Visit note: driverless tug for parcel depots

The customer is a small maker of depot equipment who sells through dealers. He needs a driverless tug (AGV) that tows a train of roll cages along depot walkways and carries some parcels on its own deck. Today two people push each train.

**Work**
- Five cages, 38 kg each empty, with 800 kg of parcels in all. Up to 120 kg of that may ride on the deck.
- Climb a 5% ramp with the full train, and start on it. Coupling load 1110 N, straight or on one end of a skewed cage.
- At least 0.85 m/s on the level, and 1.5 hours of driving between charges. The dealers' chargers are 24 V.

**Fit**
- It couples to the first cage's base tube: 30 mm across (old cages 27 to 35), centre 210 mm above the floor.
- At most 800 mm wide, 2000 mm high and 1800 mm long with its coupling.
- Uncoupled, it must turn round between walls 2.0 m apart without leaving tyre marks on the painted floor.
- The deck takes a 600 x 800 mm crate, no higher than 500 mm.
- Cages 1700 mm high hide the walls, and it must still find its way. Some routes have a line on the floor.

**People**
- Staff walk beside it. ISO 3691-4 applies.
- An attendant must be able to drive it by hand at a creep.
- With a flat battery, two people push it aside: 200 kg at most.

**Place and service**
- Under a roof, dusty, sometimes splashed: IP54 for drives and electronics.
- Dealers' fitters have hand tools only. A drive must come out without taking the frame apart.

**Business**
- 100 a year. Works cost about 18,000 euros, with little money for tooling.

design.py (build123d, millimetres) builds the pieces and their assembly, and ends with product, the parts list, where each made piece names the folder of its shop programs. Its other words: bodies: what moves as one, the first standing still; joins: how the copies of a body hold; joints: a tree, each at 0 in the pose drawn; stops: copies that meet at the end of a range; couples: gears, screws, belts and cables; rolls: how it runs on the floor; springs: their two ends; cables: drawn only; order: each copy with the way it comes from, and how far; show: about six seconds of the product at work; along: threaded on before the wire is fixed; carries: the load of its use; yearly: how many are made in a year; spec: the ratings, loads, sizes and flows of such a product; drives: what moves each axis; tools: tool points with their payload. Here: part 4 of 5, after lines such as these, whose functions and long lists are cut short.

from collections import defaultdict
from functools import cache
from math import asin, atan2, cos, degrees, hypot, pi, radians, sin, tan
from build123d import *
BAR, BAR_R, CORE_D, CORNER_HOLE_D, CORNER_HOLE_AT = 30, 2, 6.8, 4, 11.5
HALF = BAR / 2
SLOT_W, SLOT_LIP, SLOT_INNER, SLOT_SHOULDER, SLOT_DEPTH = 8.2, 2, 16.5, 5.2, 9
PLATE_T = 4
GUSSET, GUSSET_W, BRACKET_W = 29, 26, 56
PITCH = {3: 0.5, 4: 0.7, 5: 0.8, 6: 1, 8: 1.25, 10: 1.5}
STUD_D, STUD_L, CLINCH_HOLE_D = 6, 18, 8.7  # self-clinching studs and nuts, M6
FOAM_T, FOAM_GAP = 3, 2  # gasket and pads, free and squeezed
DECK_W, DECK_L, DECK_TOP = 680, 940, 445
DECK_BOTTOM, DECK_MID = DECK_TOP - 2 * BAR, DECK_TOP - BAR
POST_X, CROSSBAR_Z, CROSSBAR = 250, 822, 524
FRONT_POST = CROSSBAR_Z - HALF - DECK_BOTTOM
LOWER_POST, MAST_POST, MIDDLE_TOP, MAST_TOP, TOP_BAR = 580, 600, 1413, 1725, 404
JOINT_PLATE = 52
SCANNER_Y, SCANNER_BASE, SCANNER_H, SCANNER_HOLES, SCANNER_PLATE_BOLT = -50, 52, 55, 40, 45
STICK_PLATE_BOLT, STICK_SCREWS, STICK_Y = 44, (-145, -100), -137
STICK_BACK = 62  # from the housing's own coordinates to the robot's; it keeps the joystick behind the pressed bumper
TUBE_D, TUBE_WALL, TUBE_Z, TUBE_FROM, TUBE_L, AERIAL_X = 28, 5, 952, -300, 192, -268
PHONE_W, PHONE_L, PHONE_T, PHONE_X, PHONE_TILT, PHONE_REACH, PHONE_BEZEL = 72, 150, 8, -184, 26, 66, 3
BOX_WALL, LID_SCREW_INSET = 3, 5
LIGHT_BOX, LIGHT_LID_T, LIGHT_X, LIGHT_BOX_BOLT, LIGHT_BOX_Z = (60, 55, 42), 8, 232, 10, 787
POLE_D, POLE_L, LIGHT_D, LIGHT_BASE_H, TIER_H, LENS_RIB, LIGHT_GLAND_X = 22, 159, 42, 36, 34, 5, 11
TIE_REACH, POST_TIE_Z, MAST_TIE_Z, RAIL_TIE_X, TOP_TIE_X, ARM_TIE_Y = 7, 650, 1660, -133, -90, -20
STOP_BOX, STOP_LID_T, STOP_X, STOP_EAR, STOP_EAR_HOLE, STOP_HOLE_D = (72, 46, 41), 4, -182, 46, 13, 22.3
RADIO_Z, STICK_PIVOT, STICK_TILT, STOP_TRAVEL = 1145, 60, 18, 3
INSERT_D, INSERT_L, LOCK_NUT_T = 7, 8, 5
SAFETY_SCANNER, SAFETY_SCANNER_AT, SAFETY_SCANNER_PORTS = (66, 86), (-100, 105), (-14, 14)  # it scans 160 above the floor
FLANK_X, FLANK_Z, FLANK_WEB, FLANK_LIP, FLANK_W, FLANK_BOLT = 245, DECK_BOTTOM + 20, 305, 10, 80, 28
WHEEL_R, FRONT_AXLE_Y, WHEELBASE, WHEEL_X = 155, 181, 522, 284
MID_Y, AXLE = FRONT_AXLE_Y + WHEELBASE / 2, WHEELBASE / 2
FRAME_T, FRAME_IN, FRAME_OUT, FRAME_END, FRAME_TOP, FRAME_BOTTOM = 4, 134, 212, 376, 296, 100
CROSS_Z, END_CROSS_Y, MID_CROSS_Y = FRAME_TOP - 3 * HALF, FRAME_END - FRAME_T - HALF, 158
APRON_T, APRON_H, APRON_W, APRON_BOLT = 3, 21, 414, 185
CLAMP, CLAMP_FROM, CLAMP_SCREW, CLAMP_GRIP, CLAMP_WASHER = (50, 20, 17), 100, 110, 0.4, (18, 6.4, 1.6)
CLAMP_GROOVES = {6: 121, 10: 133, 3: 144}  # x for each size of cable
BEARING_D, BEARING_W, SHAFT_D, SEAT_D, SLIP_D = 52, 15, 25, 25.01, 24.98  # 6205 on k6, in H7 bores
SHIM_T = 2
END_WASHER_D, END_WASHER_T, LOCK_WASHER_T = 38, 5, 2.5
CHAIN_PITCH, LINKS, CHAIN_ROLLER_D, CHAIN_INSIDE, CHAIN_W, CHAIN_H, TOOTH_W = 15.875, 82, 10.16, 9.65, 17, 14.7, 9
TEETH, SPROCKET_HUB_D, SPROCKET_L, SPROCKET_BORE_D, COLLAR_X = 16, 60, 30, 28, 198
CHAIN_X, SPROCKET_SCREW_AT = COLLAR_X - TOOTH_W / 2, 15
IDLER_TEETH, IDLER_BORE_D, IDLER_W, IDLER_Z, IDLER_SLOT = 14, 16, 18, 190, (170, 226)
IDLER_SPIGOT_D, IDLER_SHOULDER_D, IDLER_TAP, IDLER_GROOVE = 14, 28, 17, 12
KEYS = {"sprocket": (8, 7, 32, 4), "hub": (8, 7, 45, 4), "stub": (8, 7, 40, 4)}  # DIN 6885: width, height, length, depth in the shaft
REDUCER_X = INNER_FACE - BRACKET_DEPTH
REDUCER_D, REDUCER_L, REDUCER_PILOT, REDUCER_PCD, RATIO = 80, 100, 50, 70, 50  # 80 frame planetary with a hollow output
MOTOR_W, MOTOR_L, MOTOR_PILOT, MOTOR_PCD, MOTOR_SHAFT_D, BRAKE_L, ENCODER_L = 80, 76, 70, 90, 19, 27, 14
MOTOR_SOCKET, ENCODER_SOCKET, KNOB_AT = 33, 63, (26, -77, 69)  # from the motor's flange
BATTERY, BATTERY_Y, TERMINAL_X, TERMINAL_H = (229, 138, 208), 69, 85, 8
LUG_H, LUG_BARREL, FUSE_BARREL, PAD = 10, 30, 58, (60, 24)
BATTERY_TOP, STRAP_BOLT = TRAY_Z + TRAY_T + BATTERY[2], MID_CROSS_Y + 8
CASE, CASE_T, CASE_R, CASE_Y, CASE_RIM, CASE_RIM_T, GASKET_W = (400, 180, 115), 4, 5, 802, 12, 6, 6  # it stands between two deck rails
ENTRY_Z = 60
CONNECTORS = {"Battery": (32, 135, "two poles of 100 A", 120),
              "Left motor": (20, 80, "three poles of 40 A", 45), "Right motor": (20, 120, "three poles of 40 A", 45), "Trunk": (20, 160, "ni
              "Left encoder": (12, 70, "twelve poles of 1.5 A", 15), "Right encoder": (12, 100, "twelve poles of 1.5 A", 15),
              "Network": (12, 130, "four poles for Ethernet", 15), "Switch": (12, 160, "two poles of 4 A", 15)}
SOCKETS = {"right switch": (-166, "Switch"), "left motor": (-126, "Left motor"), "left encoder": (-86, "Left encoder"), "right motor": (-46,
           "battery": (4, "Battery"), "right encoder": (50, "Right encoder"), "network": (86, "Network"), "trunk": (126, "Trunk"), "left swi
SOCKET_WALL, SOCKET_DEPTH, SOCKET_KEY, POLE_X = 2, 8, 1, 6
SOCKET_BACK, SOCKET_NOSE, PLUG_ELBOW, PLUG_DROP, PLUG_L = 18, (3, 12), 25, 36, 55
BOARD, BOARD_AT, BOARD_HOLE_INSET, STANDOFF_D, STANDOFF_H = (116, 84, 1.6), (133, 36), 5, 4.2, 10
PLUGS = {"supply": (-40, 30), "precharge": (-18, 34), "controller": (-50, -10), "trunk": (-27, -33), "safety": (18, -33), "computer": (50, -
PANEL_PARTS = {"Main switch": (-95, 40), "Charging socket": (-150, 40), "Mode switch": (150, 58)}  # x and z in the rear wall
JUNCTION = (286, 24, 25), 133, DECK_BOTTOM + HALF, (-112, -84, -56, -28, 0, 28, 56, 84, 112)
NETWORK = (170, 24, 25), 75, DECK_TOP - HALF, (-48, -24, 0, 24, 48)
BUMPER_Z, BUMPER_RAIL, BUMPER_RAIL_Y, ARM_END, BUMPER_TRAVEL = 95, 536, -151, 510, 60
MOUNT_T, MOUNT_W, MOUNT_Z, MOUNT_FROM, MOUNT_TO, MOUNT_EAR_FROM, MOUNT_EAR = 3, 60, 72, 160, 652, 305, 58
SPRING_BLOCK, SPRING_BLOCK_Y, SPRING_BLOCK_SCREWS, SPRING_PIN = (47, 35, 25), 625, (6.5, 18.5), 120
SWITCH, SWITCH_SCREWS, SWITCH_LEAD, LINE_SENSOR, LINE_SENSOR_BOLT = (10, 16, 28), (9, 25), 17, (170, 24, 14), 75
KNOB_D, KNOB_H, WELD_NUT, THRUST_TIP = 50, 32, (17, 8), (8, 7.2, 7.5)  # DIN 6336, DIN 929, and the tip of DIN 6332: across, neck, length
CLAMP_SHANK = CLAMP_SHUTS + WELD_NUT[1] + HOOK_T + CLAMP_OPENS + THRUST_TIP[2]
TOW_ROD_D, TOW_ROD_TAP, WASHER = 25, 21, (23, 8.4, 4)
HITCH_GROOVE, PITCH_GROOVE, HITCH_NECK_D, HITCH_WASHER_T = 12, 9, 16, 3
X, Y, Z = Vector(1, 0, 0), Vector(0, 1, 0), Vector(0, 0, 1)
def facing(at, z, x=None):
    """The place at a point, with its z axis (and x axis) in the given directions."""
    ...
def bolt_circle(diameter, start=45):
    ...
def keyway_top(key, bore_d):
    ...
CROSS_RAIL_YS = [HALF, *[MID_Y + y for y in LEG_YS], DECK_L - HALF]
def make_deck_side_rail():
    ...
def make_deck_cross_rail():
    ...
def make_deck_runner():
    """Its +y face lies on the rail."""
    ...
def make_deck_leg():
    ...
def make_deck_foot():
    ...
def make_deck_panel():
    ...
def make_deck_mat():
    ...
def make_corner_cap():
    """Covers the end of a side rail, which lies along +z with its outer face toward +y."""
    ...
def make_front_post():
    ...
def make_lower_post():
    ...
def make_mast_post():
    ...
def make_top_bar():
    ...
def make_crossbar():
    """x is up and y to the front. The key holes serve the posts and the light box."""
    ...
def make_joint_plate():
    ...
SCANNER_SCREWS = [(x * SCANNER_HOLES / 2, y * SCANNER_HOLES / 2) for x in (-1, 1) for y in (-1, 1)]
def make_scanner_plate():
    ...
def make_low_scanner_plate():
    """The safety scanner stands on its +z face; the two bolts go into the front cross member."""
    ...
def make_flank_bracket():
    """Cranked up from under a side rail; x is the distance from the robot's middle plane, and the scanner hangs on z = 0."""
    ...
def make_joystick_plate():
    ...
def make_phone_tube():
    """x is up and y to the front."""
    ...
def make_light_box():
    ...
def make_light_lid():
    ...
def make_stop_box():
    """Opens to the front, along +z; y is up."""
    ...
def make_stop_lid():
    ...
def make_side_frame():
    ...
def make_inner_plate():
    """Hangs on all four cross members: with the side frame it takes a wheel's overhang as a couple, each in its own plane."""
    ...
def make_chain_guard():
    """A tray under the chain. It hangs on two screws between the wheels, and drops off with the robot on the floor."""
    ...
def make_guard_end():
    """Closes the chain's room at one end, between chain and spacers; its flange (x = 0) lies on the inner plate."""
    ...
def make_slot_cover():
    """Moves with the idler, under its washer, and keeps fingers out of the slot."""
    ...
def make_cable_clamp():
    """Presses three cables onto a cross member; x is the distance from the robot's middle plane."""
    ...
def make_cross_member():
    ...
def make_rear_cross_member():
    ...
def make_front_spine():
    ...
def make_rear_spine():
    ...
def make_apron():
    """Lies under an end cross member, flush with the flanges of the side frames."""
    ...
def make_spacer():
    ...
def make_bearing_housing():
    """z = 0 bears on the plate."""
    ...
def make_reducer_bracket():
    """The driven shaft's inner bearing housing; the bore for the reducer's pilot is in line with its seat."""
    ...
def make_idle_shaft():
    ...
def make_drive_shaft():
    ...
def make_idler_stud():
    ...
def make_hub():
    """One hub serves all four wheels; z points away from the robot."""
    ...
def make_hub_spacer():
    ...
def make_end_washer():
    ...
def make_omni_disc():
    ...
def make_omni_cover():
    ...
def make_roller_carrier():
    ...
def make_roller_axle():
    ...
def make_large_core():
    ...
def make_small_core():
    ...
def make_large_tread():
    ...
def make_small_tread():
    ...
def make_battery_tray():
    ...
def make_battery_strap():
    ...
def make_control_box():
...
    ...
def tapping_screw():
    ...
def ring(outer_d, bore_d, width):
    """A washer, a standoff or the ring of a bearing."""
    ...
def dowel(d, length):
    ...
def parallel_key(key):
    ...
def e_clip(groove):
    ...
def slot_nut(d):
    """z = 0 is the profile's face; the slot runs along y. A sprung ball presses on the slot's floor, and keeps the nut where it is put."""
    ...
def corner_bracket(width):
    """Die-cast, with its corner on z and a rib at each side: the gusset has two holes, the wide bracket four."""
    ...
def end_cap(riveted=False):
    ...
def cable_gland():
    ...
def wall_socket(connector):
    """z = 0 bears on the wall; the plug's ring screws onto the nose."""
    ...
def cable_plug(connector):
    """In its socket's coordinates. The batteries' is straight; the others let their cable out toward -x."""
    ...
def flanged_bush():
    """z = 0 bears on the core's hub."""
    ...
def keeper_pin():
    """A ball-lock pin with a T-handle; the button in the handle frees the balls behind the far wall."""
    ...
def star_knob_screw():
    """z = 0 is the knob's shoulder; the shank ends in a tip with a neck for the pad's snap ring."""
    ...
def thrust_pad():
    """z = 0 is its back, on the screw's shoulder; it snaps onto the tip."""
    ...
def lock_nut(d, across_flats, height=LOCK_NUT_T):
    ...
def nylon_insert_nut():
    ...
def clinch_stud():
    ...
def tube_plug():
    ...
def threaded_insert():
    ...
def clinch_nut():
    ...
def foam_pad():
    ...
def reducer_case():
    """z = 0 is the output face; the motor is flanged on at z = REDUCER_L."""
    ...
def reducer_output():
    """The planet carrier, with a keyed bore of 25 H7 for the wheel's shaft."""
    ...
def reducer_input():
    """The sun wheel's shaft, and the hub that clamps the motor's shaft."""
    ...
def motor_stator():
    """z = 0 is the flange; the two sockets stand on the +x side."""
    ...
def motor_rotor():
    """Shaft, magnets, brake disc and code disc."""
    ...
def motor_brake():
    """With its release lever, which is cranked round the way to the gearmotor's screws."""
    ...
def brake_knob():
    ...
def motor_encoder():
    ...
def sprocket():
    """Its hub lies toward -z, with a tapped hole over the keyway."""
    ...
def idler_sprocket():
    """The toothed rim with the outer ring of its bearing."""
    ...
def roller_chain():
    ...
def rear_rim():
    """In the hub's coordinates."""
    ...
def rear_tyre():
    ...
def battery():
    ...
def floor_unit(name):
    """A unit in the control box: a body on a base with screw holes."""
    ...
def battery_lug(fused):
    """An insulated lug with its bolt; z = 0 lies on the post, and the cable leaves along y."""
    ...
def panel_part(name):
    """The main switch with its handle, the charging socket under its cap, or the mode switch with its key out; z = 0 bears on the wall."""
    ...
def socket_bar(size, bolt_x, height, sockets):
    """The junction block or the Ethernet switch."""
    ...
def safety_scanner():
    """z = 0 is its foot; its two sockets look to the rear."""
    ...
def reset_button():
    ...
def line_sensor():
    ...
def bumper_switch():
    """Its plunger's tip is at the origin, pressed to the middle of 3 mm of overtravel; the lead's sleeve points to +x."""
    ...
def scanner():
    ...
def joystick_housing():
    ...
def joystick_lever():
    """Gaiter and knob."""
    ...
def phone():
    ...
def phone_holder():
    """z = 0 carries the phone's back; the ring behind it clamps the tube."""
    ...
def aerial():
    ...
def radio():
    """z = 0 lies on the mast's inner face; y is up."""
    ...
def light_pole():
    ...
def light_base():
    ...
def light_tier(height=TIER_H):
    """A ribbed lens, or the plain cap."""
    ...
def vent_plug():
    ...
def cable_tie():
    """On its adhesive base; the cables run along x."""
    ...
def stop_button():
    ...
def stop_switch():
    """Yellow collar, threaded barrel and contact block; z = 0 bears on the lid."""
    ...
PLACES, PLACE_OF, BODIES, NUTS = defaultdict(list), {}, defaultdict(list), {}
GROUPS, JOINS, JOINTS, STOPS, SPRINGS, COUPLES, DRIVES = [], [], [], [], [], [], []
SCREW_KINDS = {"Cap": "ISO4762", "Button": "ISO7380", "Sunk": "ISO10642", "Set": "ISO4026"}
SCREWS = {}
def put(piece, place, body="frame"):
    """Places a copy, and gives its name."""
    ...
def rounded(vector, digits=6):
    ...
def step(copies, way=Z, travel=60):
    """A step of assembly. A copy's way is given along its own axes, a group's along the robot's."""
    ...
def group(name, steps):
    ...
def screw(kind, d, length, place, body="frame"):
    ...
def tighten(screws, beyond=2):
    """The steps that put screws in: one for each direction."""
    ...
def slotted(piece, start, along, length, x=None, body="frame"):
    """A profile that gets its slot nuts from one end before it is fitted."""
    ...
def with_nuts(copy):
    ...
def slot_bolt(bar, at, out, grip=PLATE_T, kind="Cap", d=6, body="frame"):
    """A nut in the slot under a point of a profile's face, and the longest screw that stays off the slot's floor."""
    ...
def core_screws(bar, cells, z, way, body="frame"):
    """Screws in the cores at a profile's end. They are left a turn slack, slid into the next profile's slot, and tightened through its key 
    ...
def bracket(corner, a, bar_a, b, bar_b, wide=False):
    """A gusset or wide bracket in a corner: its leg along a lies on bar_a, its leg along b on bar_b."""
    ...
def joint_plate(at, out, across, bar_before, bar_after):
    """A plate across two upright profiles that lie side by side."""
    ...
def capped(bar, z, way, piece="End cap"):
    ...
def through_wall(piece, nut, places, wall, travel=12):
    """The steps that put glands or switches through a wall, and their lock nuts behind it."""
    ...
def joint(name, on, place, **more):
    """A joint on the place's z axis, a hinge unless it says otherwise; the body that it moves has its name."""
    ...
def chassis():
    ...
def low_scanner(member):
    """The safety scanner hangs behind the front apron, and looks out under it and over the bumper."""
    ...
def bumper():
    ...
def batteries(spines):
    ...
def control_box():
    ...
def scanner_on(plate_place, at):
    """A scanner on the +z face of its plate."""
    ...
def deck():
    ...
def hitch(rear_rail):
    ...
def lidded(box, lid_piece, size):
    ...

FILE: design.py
def control_bar():
    """The crossbar on its three posts, with the stack light, the joystick and the stop button."""
    bar = slotted("Crossbar", (-CROSSBAR / 2, -HALF, CROSSBAR_Z), X, CROSSBAR)
    posts = [slotted("Front post", (x, -HALF, DECK_BOTTOM), Z, FRONT_POST) for x in (-POST_X, 0, POST_X)]
    steps = [step(with_nuts(bar)), step(with_nuts(posts[1]), -Z, 20)]
    for side in (-1, 1):
        post = posts[1 + side]
        steps += bracket((side * HALF, -HALF, CROSSBAR_Z - HALF), side * X, bar, -Z, posts[1])
        steps.append(step(group(f"{post} with its screw", [step(with_nuts(post)), *tighten(core_screws(post, 1, FRONT_POST, Z))]), side * X, 35))
    box = put("Light box", Pos(LIGHT_X, -BAR - LIGHT_BOX[1] / 2, LIGHT_BOX_Z))
    lid, lid_step = lidded(box, "Light lid", LIGHT_BOX)
    entries = [PLACE_OF[box] * Pos(x, 0) for x in (LIGHT_GLAND_X, -LIGHT_GLAND_X)]
    glands = [put(piece, entry * Rot(180, 0, 0)) for piece, entry in zip(("Cable gland", "Vent plug"), entries)]
    heads = [screw("Button", 6, 12, facing((LIGHT_X + x, SLOT_LIP - BAR, CROSSBAR_Z), Y)) for x in (-LIGHT_BOX_BOLT, LIGHT_BOX_BOLT)]
    foot = PLACE_OF[lid] * Pos(0, 0, LIGHT_LID_T)
    light = [put("Light pole", foot), put("Light base", foot * Pos(0, 0, POLE_L))]
    light += [put(name, foot * Pos(0, 0, POLE_L + LIGHT_BASE_H + k * TIER_H)) for k, name in enumerate(("Green lamp", "Amber lamp", "Red lamp", "Light cap"))]
    inserts = [put("Insert", PLACE_OF[head] * Pos(0, 0, -SLOT_LIP)) for head in heads]
    JOINS.extend([insert, box, "press"] for insert in inserts)  # knurled, and melted in
    gland_nuts, pole_nut = [put("Gland nut", entry * Pos(0, 0, BOX_WALL)) for entry in entries], put("Pole nut", PLACE_OF[lid] * Pos(0, 0, -LOCK_NUT_T))
    on_lid = group("light on its lid", [step(lid), step(light, Z, 20), step(pole_nut, -Z, 10)])
    in_box = [step(box), step(inserts, Z, 10), step(glands, Z, 12), step(gland_nuts, Z, 45), step(on_lid, Z, 10), lid_step, *tighten(heads)]
    steps += [step(group("stack light", in_box), X, 70),
              capped(bar, 0, -Z), capped(bar, CROSSBAR, Z)]
    top = CROSSBAR_Z + HALF
    plate = put("Joystick plate", Pos(0, 0, top))
    stick = [put("Joystick housing", Pos(0, STICK_BACK, top + PLATE_T)),
             put("Joystick lever", Pos(0, STICK_Y + STICK_BACK, top + PLATE_T + STICK_PIVOT), "joystick")]
    # The lever is on a sprung gimbal in the bought unit, and doesn't turn about its own axis
    joint("joystick", "frame", PLACE_OF[stick[1]], type="ball", range=[-STICK_TILT, STICK_TILT], holds_by="hand")
    steps += [step(plate, Z, 15), *tighten([slot_bolt(bar, (x, -HALF, top), Z, kind="Button") for x in (-STICK_PLATE_BOLT, STICK_PLATE_BOLT)]),
              step(stick, Z, 30), *tighten([screw("Button", 4, 10, facing((0, y + STICK_BACK, top), -Z)) for y in STICK_SCREWS])]
    stop_box = put("Stop box", facing((STOP_X, -BAR, CROSSBAR_Z), -Y, X))
    stop_lid, stop_lid_step = lidded(stop_box, "Stop lid", STOP_BOX)
    face = PLACE_OF[stop_lid] * Pos(0, 0, STOP_LID_T)
    button = [put("Stop switch", face), put("Stop button", face * Pos(0, 0, 9), "stop button")]
    joint("stop button", "frame", face * Rot(180, 0, 0), type="slide", range=[0, STOP_TRAVEL])
    STOPS.append({"joint": "stop button", "at": STOP_TRAVEL, "between": button})
    nut = put("Stop nut", PLACE_OF[stop_lid] * Pos(0, 0, -LOCK_NUT_T))
    steps += [step(stop_box, Z, 20), *tighten([slot_bolt(bar, (STOP_X + x, -BAR, CROSSBAR_Z), -Y) for x in (-STOP_EAR, STOP_EAR)]),
              *through_wall("Small gland", "Gland nut", [PLACE_OF[stop_box] * facing((STOP_BOX[0] / 2, 0, STOP_BOX[2] / 2 + 2), X, Y)], BOX_WALL),
              *through_wall("Reset button", "Gland nut", [PLACE_OF[stop_box] * facing((-STOP_BOX[0] / 2, 0, STOP_BOX[2] / 2 + 2), -X, Y)], BOX_WALL, 16),
              step(group("button on its lid", [step(stop_lid), step(button, Z, 35), step(nut, -Z, 30)]), -Y, 35), stop_lid_step]
    return group("control bar", steps), posts


PHONE_PLACE = Pos(PHONE_X, -TUBE_D / 2, TUBE_Z) * Rot(90 - PHONE_TILT, 0, 0) * Pos(0, 0, PHONE_REACH)


def gantry(front_rail):
    controls, fronts = control_bar()
    steps = [step(controls, -Y, 40)]
    for post, x, side in ((fronts[0], -POST_X, 1), (fronts[1], 0, -1), (fronts[1], 0, 1), (fronts[2], POST_X, -1)):
        steps += bracket((x + side * HALF, 0, DECK_MID), side * X, front_rail, -Y, post, wide=True)
    top_bar = slotted("Top bar", (-TOP_BAR / 2, HALF, MAST_TOP + HALF), X, TOP_BAR)
    corners, stages = [], {}
    for side in (-1, 1):
        lower = slotted("Lower post", (side * POST_X, HALF, DECK_TOP), Z, LOWER_POST)
        middle = slotted("Mast post", (side * (POST_X - BAR), HALF, MIDDLE_TOP - MAST_POST), Z, MAST_POST)
        upper = slotted("Mast post", (side * (POST_X - 2 * BAR), HALF, MAST_TOP - MAST_POST), Z, MAST_POST)
        stages[side] = lower, middle, upper
        steps.append(step(with_nuts(lower), Z, 420))
        for way in (-1, 1):
            steps += bracket((side * POST_X + way * HALF, HALF, DECK_TOP), way * X, front_rail, Z, lower)
        steps += [*joint_plate((side * (POST_X + HALF), 0, CROSSBAR_Z - HALF - JOINT_PLATE / 2 - 3), side * X, Y, fronts[1 + side], lower),
                  step(with_nuts(middle), Y, 40),
                  *joint_plate((side * (POST_X - HALF), 0, DECK_TOP + LOWER_POST - JOINT_PLATE / 2), -Y, side * X, middle, lower),
                  *joint_plate((side * (POST_X - HALF), BAR, MIDDLE_TOP - MAST_POST + JOINT_PLATE / 2), Y, side * X, middle, lower),
                  step(with_nuts(upper), Y, 40),
                  *joint_plate((side * (POST_X - 3 * HALF), BAR, MAST_TOP - MAST_POST + JOINT_PLATE / 2), Y, side * X, upper, middle),
                  *joint_plate((side * (POST_X - 3 * HALF), 0, MIDDLE_TOP - JOINT_PLATE / 2), -Y, side * X, upper, middle),
                  capped(lower, LOWER_POST, Z), capped(middle, MAST_POST, Z), capped(upper, 0, -Z)]
        corners += bracket((side * (POST_X - 5 * HALF), HALF, MAST_TOP), -side * X, top_bar, -Z, upper)
    top = MAST_TOP + BAR
    plate = put("Scanner plate", Pos(0, 0, top))
    steps += [step(with_nuts(top_bar), Z, 30), *corners, capped(top_bar, 0, -Z), capped(top_bar, TOP_BAR, Z),
              step(group("top scanner", [step(plate), *scanner_on(PLACE_OF[plate], (0, SCANNER_Y))]), Z, 20),
              *tighten([slot_bolt(top_bar, (x, HALF, top), Z, kind="Button") for x in (-SCANNER_PLATE_BOLT, SCANNER_PLATE_BOLT)])]
    lower, middle, upper = stages[-1]
    tube = put("Phone tube", facing((TUBE_FROM, -TUBE_D / 2, TUBE_Z), X, Z))
    holder, handset = put("Phone holder", PHONE_PLACE), put("Phone", PHONE_PLACE)
    plugs = [put("Tube plug", PLACE_OF[tube] * facing((0, 0, z), way)) for z, way in ((0, -Z), (TUBE_L, Z))]
    JOINS.extend([[holder, tube, "clamp"], [handset, holder, "clamp"], *[[plug, tube, "press"] for plug in plugs]])
    whip = put("Aerial", Pos(AERIAL_X, -TUBE_D / 2, TUBE_Z + TUBE_D / 2))
    receiver = put("Radio", facing((5 * HALF - POST_X, HALF, RADIO_Z), X, Y))
    for bar, at, out, along in ((fronts[0], (HALF - POST_X, -HALF, POST_TIE_Z), X, Z), (upper, (5 * HALF - POST_X, HALF, MAST_TIE_Z), X, Z),
                                (top_bar, (TOP_TIE_X, HALF, MAST_TOP), -Z, X), (front_rail, (RAIL_TIE_X, 0, DECK_TOP - HALF), -Y, X)):
        tie = put("Cable tie", facing(at, out, along))
        JOINS.append([tie, bar, "glue"])
        steps.append(step(tie, Z, 20))
    return [*steps, step(tube, Y, 20), *tighten([slot_bolt(bar, (x, 0, TUBE_Z), -Y, TUBE_D) for bar, x in ((lower, -POST_X), (middle, BAR - POST_X))]),
            step(holder, X, 100), *[step(plug, Z, 12) for plug in plugs], step(handset, Z, 20), step(whip, Z, 10),
            step(receiver, Z, 35), *tighten([slot_bolt(upper, PLACE_OF[receiver].position, X)])]


def order_of_assembly():
    frame, drives, spines, front_member = chassis()
    nose, arm_tie = bumper()
    below_deck = [*frame, *nose, *batteries(spines)]
    deck_frame, deck_top, front_rail, rear_rail = deck()
    return [*below_deck, *deck_frame, *control_box(), *deck_top, *drives, *low_scanner(front_member), *hitch(rear_rail), *gantry(front_rail), arm_tie]


ORDER = order_of_assembly()


# ---------------------------------------------------------------- cables

def lead(d, *corners, finish="black rubber", on_bumper=0, bend=6):
    """A cable along straight runs with corners of `bend` diameters; its first corners may ride on the bumper."""
    line = [Vector(p) for p in corners]
    runs = [b - a for a, b in zip(line, line[1:])]
    room = [run.length * (0.98 if k in (0, len(runs) - 1) else 0.49) for k, run in enumerate(runs)]
    through = [(0, line[0], runs[0])]
    for k, (a, b) in enumerate(zip(runs, runs[1:])):
        back = min(room[k], room[k + 1], max(bend * d * tan(radians(a.get_angle(b)) / 2), 20))
        through += [(k + 1, line[k + 1] - a.normalized() * back, a), (k + 1, line[k + 1] + b.normalized() * back, b)]
    through.append((len(runs), line[-1], runs[-1]))
    return {"d": d, "finish": finish,
            "through": [["bumper" if k < on_bumper else "frame", rounded(p, 1), rounded(way.normalized(), 3)] for k, p, way in through]}


def clamped(side, d, start, end):
    """The straight run beside the batteries, under the cable clamps."""
    return [(side * CLAMP_GROOVES[d], y, CROSS_Z + HALF + d / 2) for y in (start, end)]


def into_plug(name, z):
    """Up from the height z into an angled plug of the control box."""
    return [(SOCKETS[name][0], CASE_Y - CASE[1] / 2 - PLUG_ELBOW, height) for height in (z, FRAME_TOP + ENTRY_Z - PLUG_DROP)]


def into_bar(bar, k, y=85):
    """From y to a socket of the junction block or of the Ethernet switch."""
    size, bolt_x, z, sockets = bar
    return [(sockets[k], y, z), (sockets[k], CROSS_RAIL_YS[1] - HALF - size[2] - 12, z)]


RED, GREY, BLUE = "#b02018 rubber", "light grey rubber", "#2a5a9a rubber"


def box_leads():
    """Inside the control box: x and y from its middle, z from its floor."""
    def wire(d, *corners, **more):
        return lead(d, *[Vector(p) + (0, CASE_Y, FRAME_TOP) for p in corners], bend=3, **more)

    def port(name, y, aside=0):
        return [(SOCKETS[name][0] + aside, at, ENTRY_Z) for at in (SOCKET_BACK - CASE[1] / 2, y)]

    def plug(name, z, aside=0):
        """Up from a socket of the board."""
        return [(BOARD_AT[0] + PLUGS[name][0] + aside, BOARD_AT[1] + PLUGS[name][1], at) for at in (CASE_T + STANDOFF_H + BOARD[2], z)]

    ((switch, switch_z), (charge, charge_z), (mode, mode_z)), panel = PANEL_PARTS.values(), CASE[1] / 2 - 28
    return [
        # plus: socket, fuse, main switch, contactor, controller; minus: socket, controller; all 16 mm2
        wire(8, *port("battery", -47, -POLE_X), (-30, -36, 100), (-86, -28, 100), (-86, -28, 62), finish=RED),
        wire(8, (switch + 4, 9, switch_z), (switch + 4, panel, switch_z), finish=RED),
        wire(8, (switch - 6, panel, switch_z), (-133, 42, switch_z), finish=RED),
        wire(8, (-128, 28, 26), (-58, 28, 26), finish=RED),
        wire(8, *port("battery", -41, POLE_X)),
        # motors and encoders to the controller
        wire(6, *port("left motor", -52), (-100, -54, 26), (-50, -64, 26), (-50, -41, 26)), wire(6, *port("right motor", -41)),
        wire(5, *port("left encoder", -55), (-62, -56, 42), (-28, -60, 42), (-28, -41, 42)), wire(5, *port("right encoder", -41)),
        # to the safety controller: both bumper switches, and from the trunk stop button, reset button and scanners
        wire(3, *port("right switch", -45.5)), wire(3, *port("left switch", -62), (166, -62, 96), (-134, -62, 96), (-134, -45.5, 96)),
        wire(5, *port("trunk", -55, -4), (122, -55, 108), (-70, -55, 108), (-96, -40, 104), (-114, -40, 104)),
        # to the safety controller: the mode switch, and the charging socket's inhibit contacts
        wire(4, (mode, panel, mode_z), (mode, 44, mode_z), (110, 44, 84), (-70, 44, 84), (-90, -5, 84), (-114, -5, 84)),
        wire(4, (charge - 5, panel, charge_z + 5), (charge - 14, 52, charge_z + 12), (charge - 18, 52, 90), (charge - 18, -0.5, 90)),
        # from the safety controller: quick stop, torque-off, brake supply and speed signals; contactor coil and mirror contact; supply, precharge and state
        wire(5, (-114, -14, 92), (-30, -10, 92), (-30, -10, 65)),
        wire(4, (-150, -0.5, 90), (-150, 28, 90), (-150, 28, 61)),
        wire(4, *plug("safety", 100), (-114, -8, 100)),
        # board: trunk, controller, precharge of the controller's capacitors, computer
        wire(6, *port("trunk", -40, 4), *reversed(plug("trunk", ENTRY_Z))),
        wire(5, *plug("controller", 45), (58, 26, 45)),
        wire(3, *plug("precharge", 52), (58, 76, 52), finish=RED),
        wire(4, *plug("computer", 56), (172, -25, 56), (172, -25, 37)),
        # Ethernet to the computer
        wire(5, *port("network", -55), (100, -20, ENTRY_Z), (100, -20, 37), finish=BLUE),
        # the board's supply: main switch, 10 A fuse, board, and back to the controller's minus
        wire(3, (switch + 7, panel, switch_z + 7), (-78, 9, 55), finish=RED),
        wire(3, *plug("supply", 76), (-80, -5, 76), (-80, -5, 63), finish=RED),
        wire(3, *plug("supply", 42, -3), (58, 66, 42)),
        # charging socket: by its own 10 A fuse to the batteries' plus, and to the controller's minus
        wire(3, (charge + 4, panel, charge_z + 4), (charge + 4, 53, charge_z + 4), (-112, 53, 58), (-108, -10, 58), (-100, -20, 56), finish=RED),
        wire(3, (charge, panel, charge_z - 5), (charge, 52.5, charge_z - 5), (-120, 52.5, 20), (-58, 52.5, 20))]

def chassis_leads():
    front, rear, post, rear_axle = MID_Y - BATTERY_Y, MID_Y + BATTERY_Y, BATTERY_TOP + TERMINAL_H + LUG_H, MID_Y + AXLE
    motor_x, encoder_x, top = REDUCER_X - REDUCER_L - MOTOR_SOCKET, REDUCER_X - REDUCER_L - ENCODER_SOCKET, WHEEL_R + MOTOR_W / 2
    (scanner_x, scanner_y), scanner_z = SAFETY_SCANNER_AT, CROSS_Z - HALF - APRON_T - PLATE_T - 14
    switch_y, trunk_y = ARM_END - SWITCH_LEAD, CROSS_RAIL_YS[1] - HALF - JUNCTION[0][2] / 2

    def to_battery_plug(pole, y):
        return [(SOCKETS["battery"][0] + pole * POLE_X, at, FRAME_TOP + ENTRY_Z) for at in (y, CASE_Y - CASE[1] / 2 - PLUG_L)]

    def from_switch(side):
        """Under the cable clamp, and round the edge of the side frame's flange."""
        return [(side * (MOUNT_W / 2 + 4), switch_y, BUMPER_Z), (side * 128, switch_y, BUMPER_Z), (side * 128, switch_y, 240), (side * 144, switch_y + 30, 250),
                *clamped(side, 3, 560, 622), (side * 141, 635, 282), (side * 120, 644, 284), (side * 120, 654, 304)]

    def from_flank(side):
        """Inward, and forward under the deck's second cross rail."""
        y, z = MID_Y + SAFETY_SCANNER_PORTS[0], FLANK_Z - 14
        return [(side * (FLANK_X - SAFETY_SCANNER[0] / 2 - 10), y, z), (side * 130, y, z), (side * 130, 250, 370), (side * 130, 132, 370)]

    def from_scanner(k):
        return [(scanner_x + SAFETY_SCANNER_PORTS[k], y, scanner_z) for y in (scanner_y + SAFETY_SCANNER[0] / 2 + 10, 164)] + [(scanner_x + SAFETY_SCANNER_PORTS[k], 164, 330)]

    return [
        # batteries: 16 mm2
        lead(8, (TERMINAL_X, front + LUG_BARREL, post), (TERMINAL_X, rear - LUG_BARREL, post), finish=RED),
        lead(8, (-TERMINAL_X, rear + FUSE_BARREL, post), (-TERMINAL_X, 592, post), *to_battery_plug(-1, 632), finish=RED),
        lead(8, (-TERMINAL_X, front + LUG_BARREL, post), (-TERMINAL_X, 430, post), *to_battery_plug(1, 500)),
        # each motor: three phases of 4 mm2; encoder, Hall sensors and brake
        lead(10, (motor_x, FRONT_AXLE_Y, top + 18), (motor_x, FRONT_AXLE_Y, 248), (-70, FRONT_AXLE_Y, 250), *clamped(-1, 10, 205, 620), *into_plug("left motor", 271), bend=3.2),
        lead(6, (encoder_x, FRONT_AXLE_Y, top + 14), (encoder_x, FRONT_AXLE_Y, 230), (-80, 215, 236), *clamped(-1, 6, 245, 630), *into_plug("left encoder", 269), bend=3.2),
        lead(10, (-motor_x, rear_axle, top + 18), (-motor_x, rear_axle, 232), *into_plug("right motor", 275), bend=3.2),
        lead(6, (-encoder_x, rear_axle, top + 14), (-encoder_x, rear_axle, 230), *into_plug("right encoder", 265), bend=3.2),
        # trunk from the junction block, and Ethernet from the switch
        lead(10, (92, trunk_y, 388), (92, trunk_y, 285), *clamped(1, 10, 230, 620), *into_plug("trunk", 271), bend=3.2),
        lead(6, *reversed(into_bar(NETWORK, 4, 115)), (112, 115, 415), (112, 115, 360), (110, 200, 355), *clamped(1, 6, 235, 630), *into_plug("network", 269), finish=BLUE, bend=3.5),
        lead(4, *reversed(into_bar(JUNCTION, 6, 135)), *into_bar(NETWORK, 3, 135), bend=3),
        # bumper switches
        lead(3, *from_switch(-1), *into_plug("right switch", 304)),
        lead(3, *from_switch(1), *into_plug("left switch", 304)),
        # flank scanners: supply and link
        lead(5, *from_flank(-1), *into_bar(JUNCTION, 0, 132), bend=3),
        lead(5, *from_flank(1), *into_bar(JUNCTION, 8, 132), bend=3),
        # front safety scanner: supply, two outputs, field choice and link; Ethernet
        lead(5, *from_scanner(0), (-90, 105, 372), *into_bar(JUNCTION, 2, 105), bend=3),
        lead(5, *from_scanner(1), (-14, 120, 372), *into_bar(NETWORK, 2, 120), finish=BLUE, bend=3),
        # line sensor, along the arm's top slot; it rises behind the motor, and swings between that and the battery tray
        lead(4, (-40, -139, 72), (-40, -115, 72), (-34, -80, 90), (-30, -46, 110), (0, -36, 117), (0, 0, 117), (0, 30, 106), (0, 229, 106),
             (40, 240, 330), (40, 130, 360), *into_bar(JUNCTION, 5, 115), finish=GREY, on_bumper=8)]


def gantry_leads():
    light, gland = [(LIGHT_X + x, -BAR - LIGHT_BOX[1] / 2) for x in (0, LIGHT_GLAND_X)]
    return [
        # navigation scanner
        lead(5, (0, -86, 1769), (0, -115, 1769), (0, -115, 1737), (0, -16, 1742), (0, -12, 1706), (-45, 15, 1706), (-70, 15, 1718), (-125, 15, 1718), (-168, 15, 1685),
             (-168, 15, 1610), (-157, 15, 1480), (-168, 15, 1330), (-168, 15, 1240), (-168, 42, 1190), (-172, 42, 1080), (-198, 36, 1010), (-198, 12, 880),
             (-198, 12, 785), (-228, -13, 720), (-228, -13, 500), (-220, -42, 455), (-205, -42, 368), (-150, 40, 368), *into_bar(NETWORK, 0)),
        # radio and aerial
        lead(4, (-188, HALF, 1093), (-188, HALF, 1060), (-196, 44, 1030), (-282, 44, 900), (-282, -15, 700), (-272, -15, 470), (-282, -15, 420),
             (-262, -20, 356), (-130, 40, 356), *into_bar(NETWORK, 1)),
        lead(3, (AERIAL_X, -8, 975), (AERIAL_X, 40, 975), (-230, 40, 1060), (-188, 50, 1105), (-188, 27, 1105)),
        # stop button, two channels, and reset button
        lead(4, (-172, -52.5, CROSSBAR_Z), (-106, -52.5, CROSSBAR_Z), (-112, -45, 788), (-185, -38, 784), (-228, -17.5, 735), (-228, -17.5, 540), (-232, -40, 480), (-250, -38, 372),
             (-235, -30, 345), (-120, 20, 362), *into_bar(JUNCTION, 1)),
        *[lead(2, (-200, -52.5, CROSSBAR_Z + z), (-192, -52.5, CROSSBAR_Z + z)) for z in (-2.5, 2.5)],
        # joystick and phone, down the slots of the middle post
        lead(5, (0, -113, 834), (0, -113, 795), (0, -26, 735), (0, -26, 505), (0, -42, 468), (-45, -40, 436), (-100, -7, 432), (-168, -7, 432), (-182, -14, 400),
             (-150, -14, 370), (-60, 20, 372), *into_bar(JUNCTION, 3)),
        lead(3, (PHONE_PLACE * Pos(0, -PHONE_L / 2 - 6, 2)).position, (PHONE_X, -118, 893), (-95, -75, 895), (-52, -60, 860), (-48, -50, 790), (-22, -15, 745),
             (-11, -15, 705), (-11, -15, 500), (-50, -12, 452), (-100, -7, 427.5), (-158, -7, 427.5), (-170, -7, 403), (-142, -8, 377), (-40, 20, 380), *into_bar(JUNCTION, 4)),
        # stack light, down the slot of the left post
        lead(5, (*light, LIGHT_BOX_Z + LIGHT_BOX[2] + LIGHT_LID_T + POLE_L), (*light, 815), (*gland, 800), (*gland, 745), (POST_X, -42, 715), (POST_X, -26, 680), (POST_X, -26, 358), (205, -20, 340), (170, -10, 372),
             (140, 30, 374), *into_bar(JUNCTION, 7), finish=GREY)]


def copies(piece, shape):
    return [place * shape for place in PLACES[piece]]


if __name__ == "__main__":
    assembly = Compound(children=[
        *copies("Deck side rail", make_deck_side_rail()),  # Deck side rail
        *copies("Deck cross rail", make_deck_cross_rail()),  # Deck cross rail
        *copies("Deck runner", make_deck_runner()),  # Deck runner
        *copies("Deck leg", make_deck_leg()),  # Deck leg
        *copies("Deck foot", make_deck_foot()),  # Deck foot
        *copies("Deck panel", make_deck_panel()),  # Deck panel
        *copies("Deck mat", make_deck_mat()),  # Deck mat
        *copies("Corner cap", make_corner_cap()),  # Corner cap
        *copies("Front post", make_front_post()),  # Front post
        *copies("Lower post", make_lower_post()),  # Lower post
        *copies("Mast post", make_mast_post()),  # Mast post
        *copies("Top bar", make_top_bar()),  # Top bar
        *copies("Crossbar", make_crossbar()),  # Crossbar
        *copies("Joint plate", make_joint_plate()),  # Joint plate
        *copies("Scanner plate", make_scanner_plate()),  # Scanner plate
        *copies("Low scanner plate", make_low_scanner_plate()),  # Low scanner plate
        *copies("Flank bracket", make_flank_bracket()),  # Flank bracket
        *copies("Joystick plate", make_joystick_plate()),  # Joystick plate
        *copies("Phone tube", make_phone_tube()),  # Phone tube
        *copies("Light box", make_light_box()),  # Light box
        *copies("Light lid", make_light_lid()),  # Light lid
        *copies("Stop box", make_stop_box()),  # Stop box
        *copies("Stop lid", make_stop_lid()),  # Stop lid
        *copies("Side frame", make_side_frame()),  # Side frame
        *copies("Inner plate", make_inner_plate()),  # Inner plate
        *copies("Chain guard", make_chain_guard()),  # Chain guard
        *copies("Guard end", make_guard_end()),  # Guard end
        *copies("Slot cover", make_slot_cover()),  # Slot cover
        *copies("Cable clamp", make_cable_clamp()),  # Cable clamp
        *copies("Cross member", make_cross_member()),  # Cross member
        *copies("Rear cross member", make_rear_cross_member()),  # Rear cross member
        *copies("Front spine", make_front_spine()),  # Front spine
        *copies("Rear spine", make_rear_spine()),  # Rear spine
        *copies("Apron", make_apron()),  # Apron
        *copies("Spacer", make_spacer()),  # Spacer
        *copies("Bearing housing", make_bearing_housing()),  # Bearing housing
        *copies("Reducer bracket", make_reducer_bracket()),  # Reducer bracket
        *copies("Idle shaft", make_idle_shaft()),  # Idle shaft
        *copies("Drive shaft", make_drive_shaft()),  # Drive shaft
        *copies("Idler stud", make_idler_stud()),  # Idler stud
        *copies("Hub", make_hub()),  # Hub
        *copies("Hub spacer", make_hub_spacer()),  # Hub spacer
        *copies("End washer", make_end_washer()),  # End washer
        *copies("Omni disc", make_omni_disc()),  # Omni disc
        *copies("Omni cover", make_omni_cover()),  # Omni cover
        *copies("Roller carrier", make_roller_carrier()),  # Roller carrier
        *copies("Roller axle", make_roller_axle()),  # Roller axle
        *copies("Large core", make_large_core()),  # Large core
        *copies("Small core", make_small_core()),  # Small core
        *copies("Large tread", make_large_tread()),  # Large tread
        *copies("Small tread", make_small_tread()),  # Small tread
        *copies("Battery tray", make_battery_tray()),  # Battery tray
        *copies("Battery strap", make_battery_strap()),  # Battery strap
        *copies("Control box", make_control_box()),  # Control box
        *copies("Box end", make_box_end()),  # Box end
        *copies("Box rim", make_box_rim()),  # Box rim
        *copies("Lid gasket", make_lid_gasket()),  # Lid gasket
        *copies("Control lid", make_control_lid()),  # Control lid
        *copies("Base plate", make_base_plate()),  # Base plate
        *copies("Safety board", make_safety_board()),  # Safety board
        *copies("Bumper arm", make_bumper_arm()),  # Bumper arm
        *copies("Bumper rail", make_bumper_rail()),  # Bumper rail
        *copies("Bumper plate", make_bumper_plate()),  # Bumper plate
        *copies("Bumper strip", make_bumper_strip()),  # Bumper strip
        *copies("Strip backing", make_strip_backing()),  # Strip backing
        *copies("Bumper mount", make_bumper_mount()),  # Bumper mount
        *copies("Gib", make_gib()),  # Gib
        *copies("Arm block", make_arm_block()),  # Arm block
        *copies("Spring block", make_spring_block()),  # Spring block
        *copies("Bumper spring", make_bumper_spring()),  # Bumper spring
        *copies("Hitch post", make_hitch_post()),  # Hitch post
        *copies("Hitch plate", make_hitch_plate()),  # Hitch plate
        *copies("Hitch lug", make_hitch_lug()),  # Hitch lug
        *copies("Knuckle", make_knuckle()),  # Knuckle
        *copies("Level spring", make_level_spring()),  # Level spring
        *copies("Drawbar", make_drawbar()),  # Drawbar
        *copies("Cage hook", make_cage_hook()),  # Cage hook
        *copies("Hook liner", make_hook_liner()),  # Hook liner
        *copies("Tow rod", make_tow_rod()),  # Tow rod
        *copies("Hitch pin", make_hitch_pin()),  # Hitch pin
        *copies("Pitch pin", make_pitch_pin()),  # Pitch pin
        *copies("Clinch nut", clinch_nut()),  # Clinch nut
        *copies("Bearing 6205 inner ring", ring(33.6, SHAFT_D, BEARING_W)),  # Bearing 6205 inner ring
        *copies("Bearing 6205 outer ring", ring(BEARING_D, 33.7, BEARING_W)),  # Bearing 6205 outer ring
        *copies("Shim", ring(33, SHAFT_D + 0.1, SHIM_T)),  # Shim
        *copies("Seat washer", ring(BEARING_D - 0.1, 42, SHIM_T)),  # Seat washer
        *copies("Washer", ring(*WASHER)),  # Washer
        *copies("Clamp washer", ring(*CLAMP_WASHER)),  # Clamp washer
        *copies("Roller bush", flanged_bush()),  # Roller bush
        *copies("Key 8x7x32", parallel_key("sprocket")),  # Key 8x7x32
        *copies("Key 8x7x40", parallel_key("stub")),  # Key 8x7x40
        *copies("Reducer case", reducer_case()),  # Reducer case
        *copies("Reducer output", reducer_output()),  # Reducer output
        *copies("Reducer input", reducer_input()),  # Reducer input
        *copies("Motor stator", motor_stator()),  # Motor stator
        *copies("Motor rotor", motor_rotor()),  # Motor rotor
        *copies("Motor brake", motor_brake()),  # Motor brake
        *copies("Brake knob", brake_knob()),  # Brake knob
        *copies("Motor encoder", motor_encoder()),  # Motor encoder
        *copies("Lock washer", ring(16.6, 10.7, LOCK_WASHER_T)),  # Lock washer
        *copies("Key 8x7x45", parallel_key("hub")),  # Key 8x7x45
        *copies("Rear rim", rear_rim()),  # Rear rim
        *copies("Rear tyre", rear_tyre()),  # Rear tyre
        *copies("Chain", roller_chain()),  # Chain
        *copies("Sprocket", sprocket()),  # Sprocket
        *copies("Idler sprocket", idler_sprocket()),  # Idler sprocket
        *copies("Idler race", ring(24, IDLER_BORE_D, IDLER_W)),  # Idler race
        *copies("Idler clip", e_clip(IDLER_GROOVE)),  # Idler clip
        *copies("Spine cap", end_cap(True)),  # Spine cap
        *copies("Gusset", corner_bracket(GUSSET_W)),  # Gusset
        *copies("Stud", clinch_stud()),  # Stud
        *copies("Foam pad", foam_pad()),  # Foam pad
        *copies("Line sensor", line_sensor()),  # Line sensor
        *copies("Bumper switch", bumper_switch()),  # Bumper switch
        *copies("Nut", nylon_insert_nut()),  # Nut
        *copies("Battery", battery()),  # Battery
        *copies("Battery lug", battery_lug(False)),  # Battery lug
        *copies("Terminal fuse", battery_lug(True)),  # Terminal fuse
        *copies("Standoff", ring(STANDOFF_D, 3, STANDOFF_H)),  # Standoff
        *copies("Motor controller", floor_unit("Motor controller")),  # Motor controller
        *copies("Contactor", floor_unit("Contactor")),  # Contactor
        *copies("Main fuse", floor_unit("Main fuse")),  # Main fuse
        *copies("Safety controller", floor_unit("Safety controller")),  # Safety controller
        *copies("Computer", floor_unit("Computer")),  # Computer
        *copies("Battery socket", wall_socket("Battery")),  # Battery socket
        *copies("Battery plug", cable_plug("Battery")),  # Battery plug
        *copies("Left motor socket", wall_socket("Left motor")),  # Left motor socket
        *copies("Left motor plug", cable_plug("Left motor")),  # Left motor plug
        *copies("Right motor socket", wall_socket("Right motor")),  # Right motor socket
        *copies("Right motor plug", cable_plug("Right motor")),  # Right motor plug
        *copies("Trunk socket", wall_socket("Trunk")),  # Trunk socket
        *copies("Trunk plug", cable_plug("Trunk")),  # Trunk plug
        *copies("Left encoder socket", wall_socket("Left encoder")),  # Left encoder socket
        *copies("Left encoder plug", cable_plug("Left encoder")),  # Left encoder plug
        *copies("Right encoder socket", wall_socket("Right encoder")),  # Right encoder socket
        *copies("Right encoder plug", cable_plug("Right encoder")),  # Right encoder plug
        *copies("Network socket", wall_socket("Network")),  # Network socket
        *copies("Network plug", cable_plug("Network")),  # Network plug
        *copies("Switch socket", wall_socket("Switch")),  # Switch socket
        *copies("Switch plug", cable_plug("Switch")),  # Switch plug
        *copies("Large socket nut", lock_nut(32, 41)),  # Large socket nut
        *copies("Socket nut", lock_nut(20, 24)),  # Socket nut
        *copies("Small gland", cable_gland()),  # Small gland
        *copies("Gland nut", lock_nut(12, 17)),  # Gland nut
        *copies("Main switch", panel_part("Main switch")),  # Main switch
        *copies("Mode switch", panel_part("Mode switch")),  # Mode switch
        *copies("Panel nut", lock_nut(22, 27)),  # Panel nut
        *copies("Charging socket", panel_part("Charging socket")),  # Charging socket
        *copies("Lid spacer", ring(8, 4.3, FOAM_GAP)),  # Lid spacer
        *copies("Junction block", socket_bar(*JUNCTION)),  # Junction block
        *copies("Ethernet switch", socket_bar(*NETWORK)),  # Ethernet switch
        *copies("Scanner", scanner()),  # Scanner
        *copies("Safety scanner", safety_scanner()),  # Safety scanner
        *copies("Wide bracket", corner_bracket(BRACKET_W)),  # Wide bracket
        *copies("Hitch washer", ring(30, 17, HITCH_WASHER_T)),  # Hitch washer
        *copies("Hitch clip", e_clip(HITCH_GROOVE)),  # Hitch clip
        *copies("Pitch clip", e_clip(PITCH_GROOVE)),  # Pitch clip
        *copies("Keeper pin", keeper_pin()),  # Keeper pin
        *copies("Star knob", star_knob_screw()),  # Star knob
        *copies("Thrust pad", thrust_pad()),  # Thrust pad
        *copies("Weld nut", lock_nut(10, *WELD_NUT)),  # Weld nut
        *copies("Cable gland", cable_gland()),  # Cable gland
        *copies("Vent plug", vent_plug()),  # Vent plug
        *copies("Cable tie", cable_tie()),  # Cable tie
        *copies("Light pole", light_pole()),  # Light pole
        *copies("Light base", light_base()),  # Light base
        *copies("Green lamp", light_tier()),  # Green lamp
        *copies("Amber lamp", light_tier()),  # Amber lamp
        *copies("Red lamp", light_tier()),  # Red lamp
        *copies("Light cap", light_tier(8)),  # Light cap
        *copies("Insert", threaded_insert()),  # Insert
        *copies("Pole nut", lock_nut(20, 26)),  # Pole nut
        *copies("End cap", end_cap()),  # End cap
        *copies("Joystick housing", joystick_housing()),  # Joystick housing
        *copies("Joystick lever", joystick_lever()),  # Joystick lever
        *copies("Stop switch", stop_switch()),  # Stop switch
        *copies("Stop button", stop_button()),  # Stop button
        *copies("Stop nut", lock_nut(22, 27)),  # Stop nut
        *copies("Reset button", reset_button()),  # Reset button
        *copies("Phone holder", phone_holder()),  # Phone holder
        *copies("Phone", phone()),  # Phone
        *copies("Tube plug", tube_plug()),  # Tube plug
        *copies("Aerial", aerial()),  # Aerial
        *copies("Radio", radio()),  # Radio
        *copies("Button screw M4x6", button_screw(4, 6)),  # Button screw M4x6
        *copies("Button screw M4x10", button_screw(4, 10)),  # Button screw M4x10
        *copies("Button screw M4x12", button_screw(4, 12)),  # Button screw M4x12
        *copies("Button screw M5x12", button_screw(5, 12)),  # Button screw M5x12
        *copies("Button screw M5x16", button_screw(5, 16)),  # Button screw M5x16
        *copies("Button screw M5x45", button_screw(5, 45)),  # Button screw M5x45
        *copies("Button screw M6x10", button_screw(6, 10)),  # Button screw M6x10
        *copies("Button screw M6x12", button_screw(6, 12)),  # Button screw M6x12
        *copies("Button screw M6x25", button_screw(6, 25)),  # Button screw M6x25
        *copies("Button screw M8x20", button_screw(8, 20)),  # Button screw M8x20
        *copies("Cap screw M3x8", cap_screw(3, 8)),  # Cap screw M3x8
        *copies("Cap screw M3x10", cap_screw(3, 10)),  # Cap screw M3x10
        *copies("Cap screw M4x8", cap_screw(4, 8)),  # Cap screw M4x8
        *copies("Cap screw M5x16", cap_screw(5, 16)),  # Cap screw M5x16
        *copies("Cap screw M6x10", cap_screw(6, 10)),  # Cap screw M6x10
        *copies("Cap screw M6x12", cap_screw(6, 12)),  # Cap screw M6x12
        *copies("Cap screw M6x14", cap_screw(6, 14)),  # Cap screw M6x14
        *copies("Cap screw M6x20", cap_screw(6, 20)),  # Cap screw M6x20
        *copies("Cap screw M6x25", cap_screw(6, 25)),  # Cap screw M6x25
        *copies("Cap screw M6x35", cap_screw(6, 35)),  # Cap screw M6x35
        *copies("Cap screw M8x16", cap_screw(8, 16)),  # Cap screw M8x16
        *copies("Cap screw M8x18", cap_screw(8, 18)),  # Cap screw M8x18
        *copies("Cap screw M8x25", cap_screw(8, 25)),  # Cap screw M8x25
        *copies("Cap screw M8x50", cap_screw(8, 50)),  # Cap screw M8x50
        *copies("Cap screw M8x55", cap_screw(8, 55)),  # Cap screw M8x55
        *copies("Cap screw M10x20", cap_screw(10, 20)),  # Cap screw M10x20
        *copies("Cap screw M10x25", cap_screw(10, 25)),  # Cap screw M10x25
        *copies("Dowel 6x40", dowel(6, 40)),  # Dowel 6x40
        *copies("Dowel 8x120", dowel(8, SPRING_PIN)),  # Dowel 8x120
        *copies("Lid screw", tapping_screw()),  # Lid screw
        *copies("Set screw M8x12", set_screw(8, 12)),  # Set screw M8x12
        *copies("Slot nut M5", slot_nut(5)),  # Slot nut M5
        *copies("Slot nut M6", slot_nut(6)),  # Slot nut M6
        *copies("Slot nut M8", slot_nut(8)),  # Slot nut M8
        *copies("Sunk screw M4x10", sunk_screw(4, 10)),  # Sunk screw M4x10
        *copies("Sunk screw M5x12", sunk_screw(5, 12)),  # Sunk screw M5x12
        *copies("Sunk screw M8x25", sunk_screw(8, 25)),  # Sunk screw M8x25
    ])

PROFILE, SHEET, BAR_STOCK = "aluminium 6063-T6", "aluminium 5052-H32", "aluminium 6061-T6"
# material, finish, pieces
MADE = [
    (PROFILE, "aluminium", ["Deck side rail", "Deck cross rail", "Deck runner", "Deck leg", "Front post", "Lower post", "Mast post", "Top bar", "Crossbar", "Phone tube",
                            "Cross member", "Rear cross member", "Front spine", "Rear spine", "Bumper arm", "Bumper rail", "Hitch post"]),
    (SHEET, "aluminium", ["Deck panel", "Joint plate", "Scanner plate", "Low scanner plate", "Flank bracket", "Base plate"]),
    (SHEET, "#a4a7aa paint", ["Bumper plate"]),
    (SHEET, "#26272a paint", ["Control box", "Box end", "Box rim", "Control lid"]),
    (BAR_STOCK, "aluminium", ["Arm block", "Spring block"]),
    (BAR_STOCK, "#3a3a38 paint", ["Omni disc", "Omni cover"]),
    (BAR_STOCK, "#2a2a2c paint", ["Bearing housing", "Reducer bracket"]),
    ("aluminium A380", "#3a3a38 paint", ["Roller carrier"]),
    ("mild steel S235", "zinc steel", ["Deck foot", "Apron", "End washer", "Slot cover", "Battery strap", "Bumper mount"]),
    ("mild steel S235", "#26272a paint", ["Battery tray", "Inner plate", "Chain guard", "Guard end"]),
    ("structural steel S355", "black paint", ["Strip backing"]),
    ("structural steel S355", "zinc steel", ["Side frame", "Joystick plate", "Hitch plate", "Hitch lug", "Knuckle", "Drawbar", "Cage hook"]),
    ("free-cutting steel 11SMnPb30", "zinc steel", ["Spacer", "Hub spacer", "Idler stud", "Tow rod"]),
    ("steel C45", "blackened steel", ["Hub"]),
    ("hardened shaft steel", "blackened steel", ["Roller axle"]),
    ("alloy steel 42CrMo4", "blackened steel", ["Drive shaft", "Idle shaft"]),
    ("alloy steel 42CrMo4", "zinc steel", ["Hitch pin", "Pitch pin"]),
    ("stainless steel 304", "stainless steel", ["Bumper spring"]),
    ("spring steel", "zinc steel", ["Level spring"]),
    ("acetal (POM)", "black plastic", ["Gib"]),
    ("PA6-GF30", "black plastic", ["Large core", "Small core"]),
    ("TPU", "#383835 rubber", ["Large tread", "Small tread"]),  # 90 Shore A, a grade that bonds to polyamide
    ("rubber EPDM", "black rubber", ["Bumper strip", "Hook liner"]),
    ("rubber EPDM", "#4f8cc0 plastic", ["Deck mat"]),
    ("PA12", "#ece9e0 plastic", ["Corner cap", "Light box", "Light lid", "Stop box", "Stop lid"]),
    ("PA12", "black plastic", ["Cable clamp"]),
    ("foam", "black rubber", ["Lid gasket"]),  # closed-cell EPDM
    ("FR4", "green plastic", ["Safety board"])]

MOTOR = "brushless servo motor 80 frame 24 V 500 W 3000 rpm IP65, with 24 V 2 N m spring brake and 1024-line encoder"
REDUCER = "planetary reducer 80 frame 50:1, two stages, keyed hollow output 25, clamp hub for a 19 mm shaft, IP65"
IDLER = "idler sprocket 10B-1, 14 teeth, on a sealed ball bearing, bore 16"
REAR_WHEEL = "foam-filled wheel 310 x 86 on a split rim"
STACK_LIGHT = "LED stack light 40 mm 24 V 3 W, three tiers, on a pole, IP54"
JOYSTICK = "wheelchair joystick module 24 V, CAN, IP54"
STOP_SWITCH = "emergency stop button 22 mm, 2 NC, 24 V 3 A, IP65"


def bought(name, finish, grams, material="steel", threads=()):
    return {"bought": name, "finish": finish, "grams": grams, "material": material, **({"threads": list(threads)} if threads else {})}


def thread(d, start, end, male=False, pitch=None):
    return {"male": male, "d": d, "pitch": pitch or PITCH[d], "from": list(start), "to": list(end)}


def tapped_holes(points, d, z0, z1):
    return [thread(d, (x, y, z0), (x, y, z1)) for x, y in points]


PANEL_THREAD = thread(22, (0, 0, 0), (0, 0, -12), male=True, pitch=1)
BOUGHT = {
    **{name: {"bought": f"{SCREW_KINDS[kind]} M{d}x{length}", "finish": "zinc steel"} for name, (kind, d, length) in SCREWS.items()},
    **{name: {"bought": "ISO2338 " + name.split()[1]} for name in PLACES if name.startswith("Dowel")},
    **{f"Bearing 6205 {side} ring": {"bought": "BEARING 6205"} for side in ("inner", "outer")},
    **{f"Key {w}x{h}x{n}": bought(f"parallel key DIN 6885 A {w}x{h}x{n}", "steel", round(w * h * n * 0.0075)) for w, h, n, depth in KEYS.values()},
    **{f"Slot nut M{d}": bought(f"T-slot nut M{d} with sprung ball, slot 8", "zinc steel", 9, threads=[thread(d, (0, 0, -0.5 if d < 8 else -SLOT_LIP), (0, 0, -7.5))]) for d in (5, 6, 8)},
    "Lid screw": {"bought": "TAPPING 2.9x9.5"},
    "Standoff": {"bought": f"STANDOFF M3x{STANDOFF_H}"},
    "Cable gland": {"bought": "GLAND M12", "finish": "white plastic"},
    "Small gland": {"bought": "GLAND M12", "finish": "black plastic"},
    "Clinch nut": {"bought": "CLINCH M6"},
    "Stud": {"bought": f"STUD M{STUD_D}x{STUD_L}"},
    "Nut": {"bought": f"ISO7040 M{STUD_D}"},
    "Insert": {"bought": f"INSERT M6x{INSERT_L}"},
    "Hitch clip": {"bought": "DIN6799 12"},
    "Idler clip": {"bought": "DIN6799 12"},
    "Hitch washer": {"bought": "ISO7089 M16"},
    "Pitch clip": {"bought": "DIN6799 9"},
    "Shim": bought("support washer 25 x 33 x 2", "steel", 6),
    "Seat washer": bought("support washer DIN 988 42 x 52 x 2", "steel", 11),
    "Washer": bought("heavy washer DIN 6340 M8", "zinc steel", 11),
    "Clamp washer": bought("large washer ISO 7093 M6", "zinc steel", 3),
    "Roller bush": bought("flanged bush 6 x 10 x 10, oil-filled sintered bronze", "bronze", 4, "sintered bronze"),
    "Lock washer": bought("wedge-lock washer pair M10", "zinc steel", 2),
    "Lid spacer": bought(f"spacer 8 x 4.3 x {FOAM_GAP}", "stainless steel", 0.55),
    "Foam pad": bought("self-adhesive foam pad 60 x 24 x 3", "black rubber", 1, "foam"),
    "Gusset": bought("die-cast corner bracket, 30 series", "aluminium", 19, "aluminium"),
    "Wide bracket": bought("die-cast corner bracket, 30 series, four holes", "aluminium", 38, "aluminium"),
    "End cap": bought("profile end cap 30 x 30", "#303032 plastic", 3, "PA6"),
    "Spine cap": bought("profile end cap 30 x 30, grey, with a push rivet", "#a8aaac plastic", 3, "PA6"),
    "Tube plug": bought("end plug for tube 28 x 5", "#b8babc plastic", 3, "PA6"),
    "Cable tie": bought("cable tie on a self-adhesive base 19 x 19", "#b8babc plastic", 1, "PA6"),
    "Vent plug": bought("vent plug M12", "white plastic", 3, "PA6", [thread(12, (0, 0, 0), (0, 0, -8), male=True, pitch=1.5)]),
    "Keeper pin": bought("ball-lock pin 8 x 60 with T-handle", "stainless steel", 65, "stainless steel"),
    "Star knob": bought("star knob DIN 6336, 50 across, on an M10 screw with thrust point DIN 6332", "black plastic", 60,
                        threads=[thread(10, (0, 0, 0), (0, 0, THRUST_TIP[2] - CLAMP_SHANK), male=True)]),
    "Thrust pad": bought("thrust pad DIN 6311, 20 across, with snap ring", "blackened steel", 20),
    "Weld nut": bought("weld nut DIN 929 M10", "steel", 10, threads=[thread(10, (0, 0, 0), (0, 0, WELD_NUT[1]))]),

    "Chain": bought(f"roller chain ISO 606 10B-1, {LINKS} links with a connecting link", "blackened steel", 1230),
    "Sprocket": bought(f"sprocket 10B-1, {TEETH} teeth, hardened, bore 28 H7 with keyway", "blackened steel", 600,
                       threads=[thread(8, (SPROCKET_HUB_D / 2, 0, -SPROCKET_SCREW_AT), (keyway_top("sprocket", SPROCKET_BORE_D), 0, -SPROCKET_SCREW_AT))]),
    "Idler sprocket": bought(IDLER, "blackened steel", 230),
    "Idler race": bought(IDLER, "steel", 35),
    "Rear rim": bought(REAR_WHEEL, "black paint", 1300),
    "Rear tyre": bought(REAR_WHEEL, "#2e2e2e rubber", 2700, "rubber"),
    "Reducer case": bought(REDUCER, "#3a3b3d paint", 2200, threads=tapped_holes(bolt_circle(REDUCER_PCD), 6, 0, 12)
                           + tapped_holes(bolt_circle(MOTOR_PCD), 5, REDUCER_L, REDUCER_L - 12)),
    "Reducer output": bought(REDUCER, "steel", 650),
    "Reducer input": bought(REDUCER, "steel", 180),
    "Motor stator": bought(MOTOR, "#2a2a2c paint", 1750),
    "Motor rotor": bought(MOTOR, "steel", 750),
    "Motor brake": bought(MOTOR, "#4a4c4e paint", 650),
    "Brake knob": bought(MOTOR, "#d01830 plastic", 10, "ABS"),
    "Motor encoder": bought(MOTOR, "black plastic", 70, "PA6"),
    "Battery": bought("sealed lead battery 12 V 55 Ah", "#2b2c2e plastic", 16000, "ABS",
                      tapped_holes([(-TERMINAL_X, 0), (TERMINAL_X, 0)], 6, BATTERY[2] + TERMINAL_H, BATTERY[2] + TERMINAL_H - 11)),
    "Battery lug": bought("cable lug 16 mm2 with M6 terminal bolt and insulating boot", "black rubber", 25, "copper", [thread(6, (0, 0, 0), (0, 0, -9), male=True)]),
    "Terminal fuse": bought("battery terminal fuse 125 A with M6 terminal bolt and cover", "#b02018 rubber", 80, "copper", [thread(6, (0, 0, 0), (0, 0, -9), male=True)]),
    "Motor controller": bought("two-channel brushless motor controller 24 V, 2 x 40 A rated, 60 A peak, regenerative, CAN, quick-stop input, two-channel safe torque off, two brake outputs", "#d98a28 paint", 900, "aluminium"),
    "Contactor": bought("DC contactor 100 A with mirror contact, coil 24 V 4 W", "black plastic", 380, "PA6"),
    "Main fuse": bought("fuse block with 100 A main fuse and 10 A control and charge fuses", "black plastic", 160, "PA6"),
    "Safety controller": bought("safety controller 24 V 3 W, PL e, with sixteen pulse-tested inputs, speed, ramp and direction monitor, eight 2 A outputs with off-delay and four signal outputs", "#e0b020 plastic", 330, "PA6"),
    **{f"{name} socket": bought(f"panel socket M{d}, 24 V, {contacts}, keyed at 0 and {coding} degrees, IP67", "nickel", grams, "brass",
                                [thread(d, (0, 0, z0), (0, 0, z1), male=True, pitch=1.5) for z0, z1 in ((0, -11), SOCKET_NOSE)])
       for name, (d, coding, contacts, grams) in CONNECTORS.items()},
    **{f"{name} plug": bought(f"plug with screw ring M{d}, {contacts}, keyed at 0 and {coding} degrees, IP67", "black plastic", grams, "PA6",
                              [thread(d, *[(0, 0, z) for z in SOCKET_NOSE], pitch=1.5)])
       for name, (d, coding, contacts, grams) in CONNECTORS.items()},
    "Computer": bought("fanless navigation computer 12 V 15 W with CAN and Ethernet", "#3c3e42 paint", 350, "aluminium"),
    "Main switch": bought("battery main switch 24 V 100 A, IP65", "#c0281e plastic", 90, "PA6", [PANEL_THREAD]),
    "Charging socket": bought("keyed charging socket 24 V 10 A with cap, and two NC inhibit contacts that the plug opens, IP65", "black plastic", 35, "PA6", [PANEL_THREAD]),
    "Mode switch": bought("key switch 22 mm, automatic and manual, 1 NO and 1 NC positively driven, 24 V 3 A, IP65", "black plastic", 55, "PA6", [PANEL_THREAD]),
    "Junction block": bought("passive junction block, nine keyed M12 sockets and a 19-core trunk lead, 24 V 4 A, IP67", "#26272a plastic", 320, "PA6"),
    "Ethernet switch": bought("Ethernet switch 24 V 3 W, four M12 ports with PoE and a supply socket, IP67", "#26272a plastic", 220, "PA6"),
    "Safety scanner": bought("safety laser scanner 270 degrees 24 V 6 W, PL d, 3 m protective and 10 m warning field, two OSSD outputs, master-slave link and Ethernet, IP65", "black plastic", 520, "PC",
                             tapped_holes(SCANNER_SCREWS, 4, 0, 8)),
    "Reset button": bought("push button 12 mm, 1 NO, 24 V 1 A, IP65", "#2a5a9a plastic", 8, "PA6", [thread(12, (0, 0, 0), (0, 0, -9), male=True, pitch=1.5)]),
    "Scanner": bought("2D laser scanner 270 degrees, Ethernet with PoE, 4 W, IP65", "black plastic", 160, "PC", tapped_holes(SCANNER_SCREWS, 4, 0, 8)),
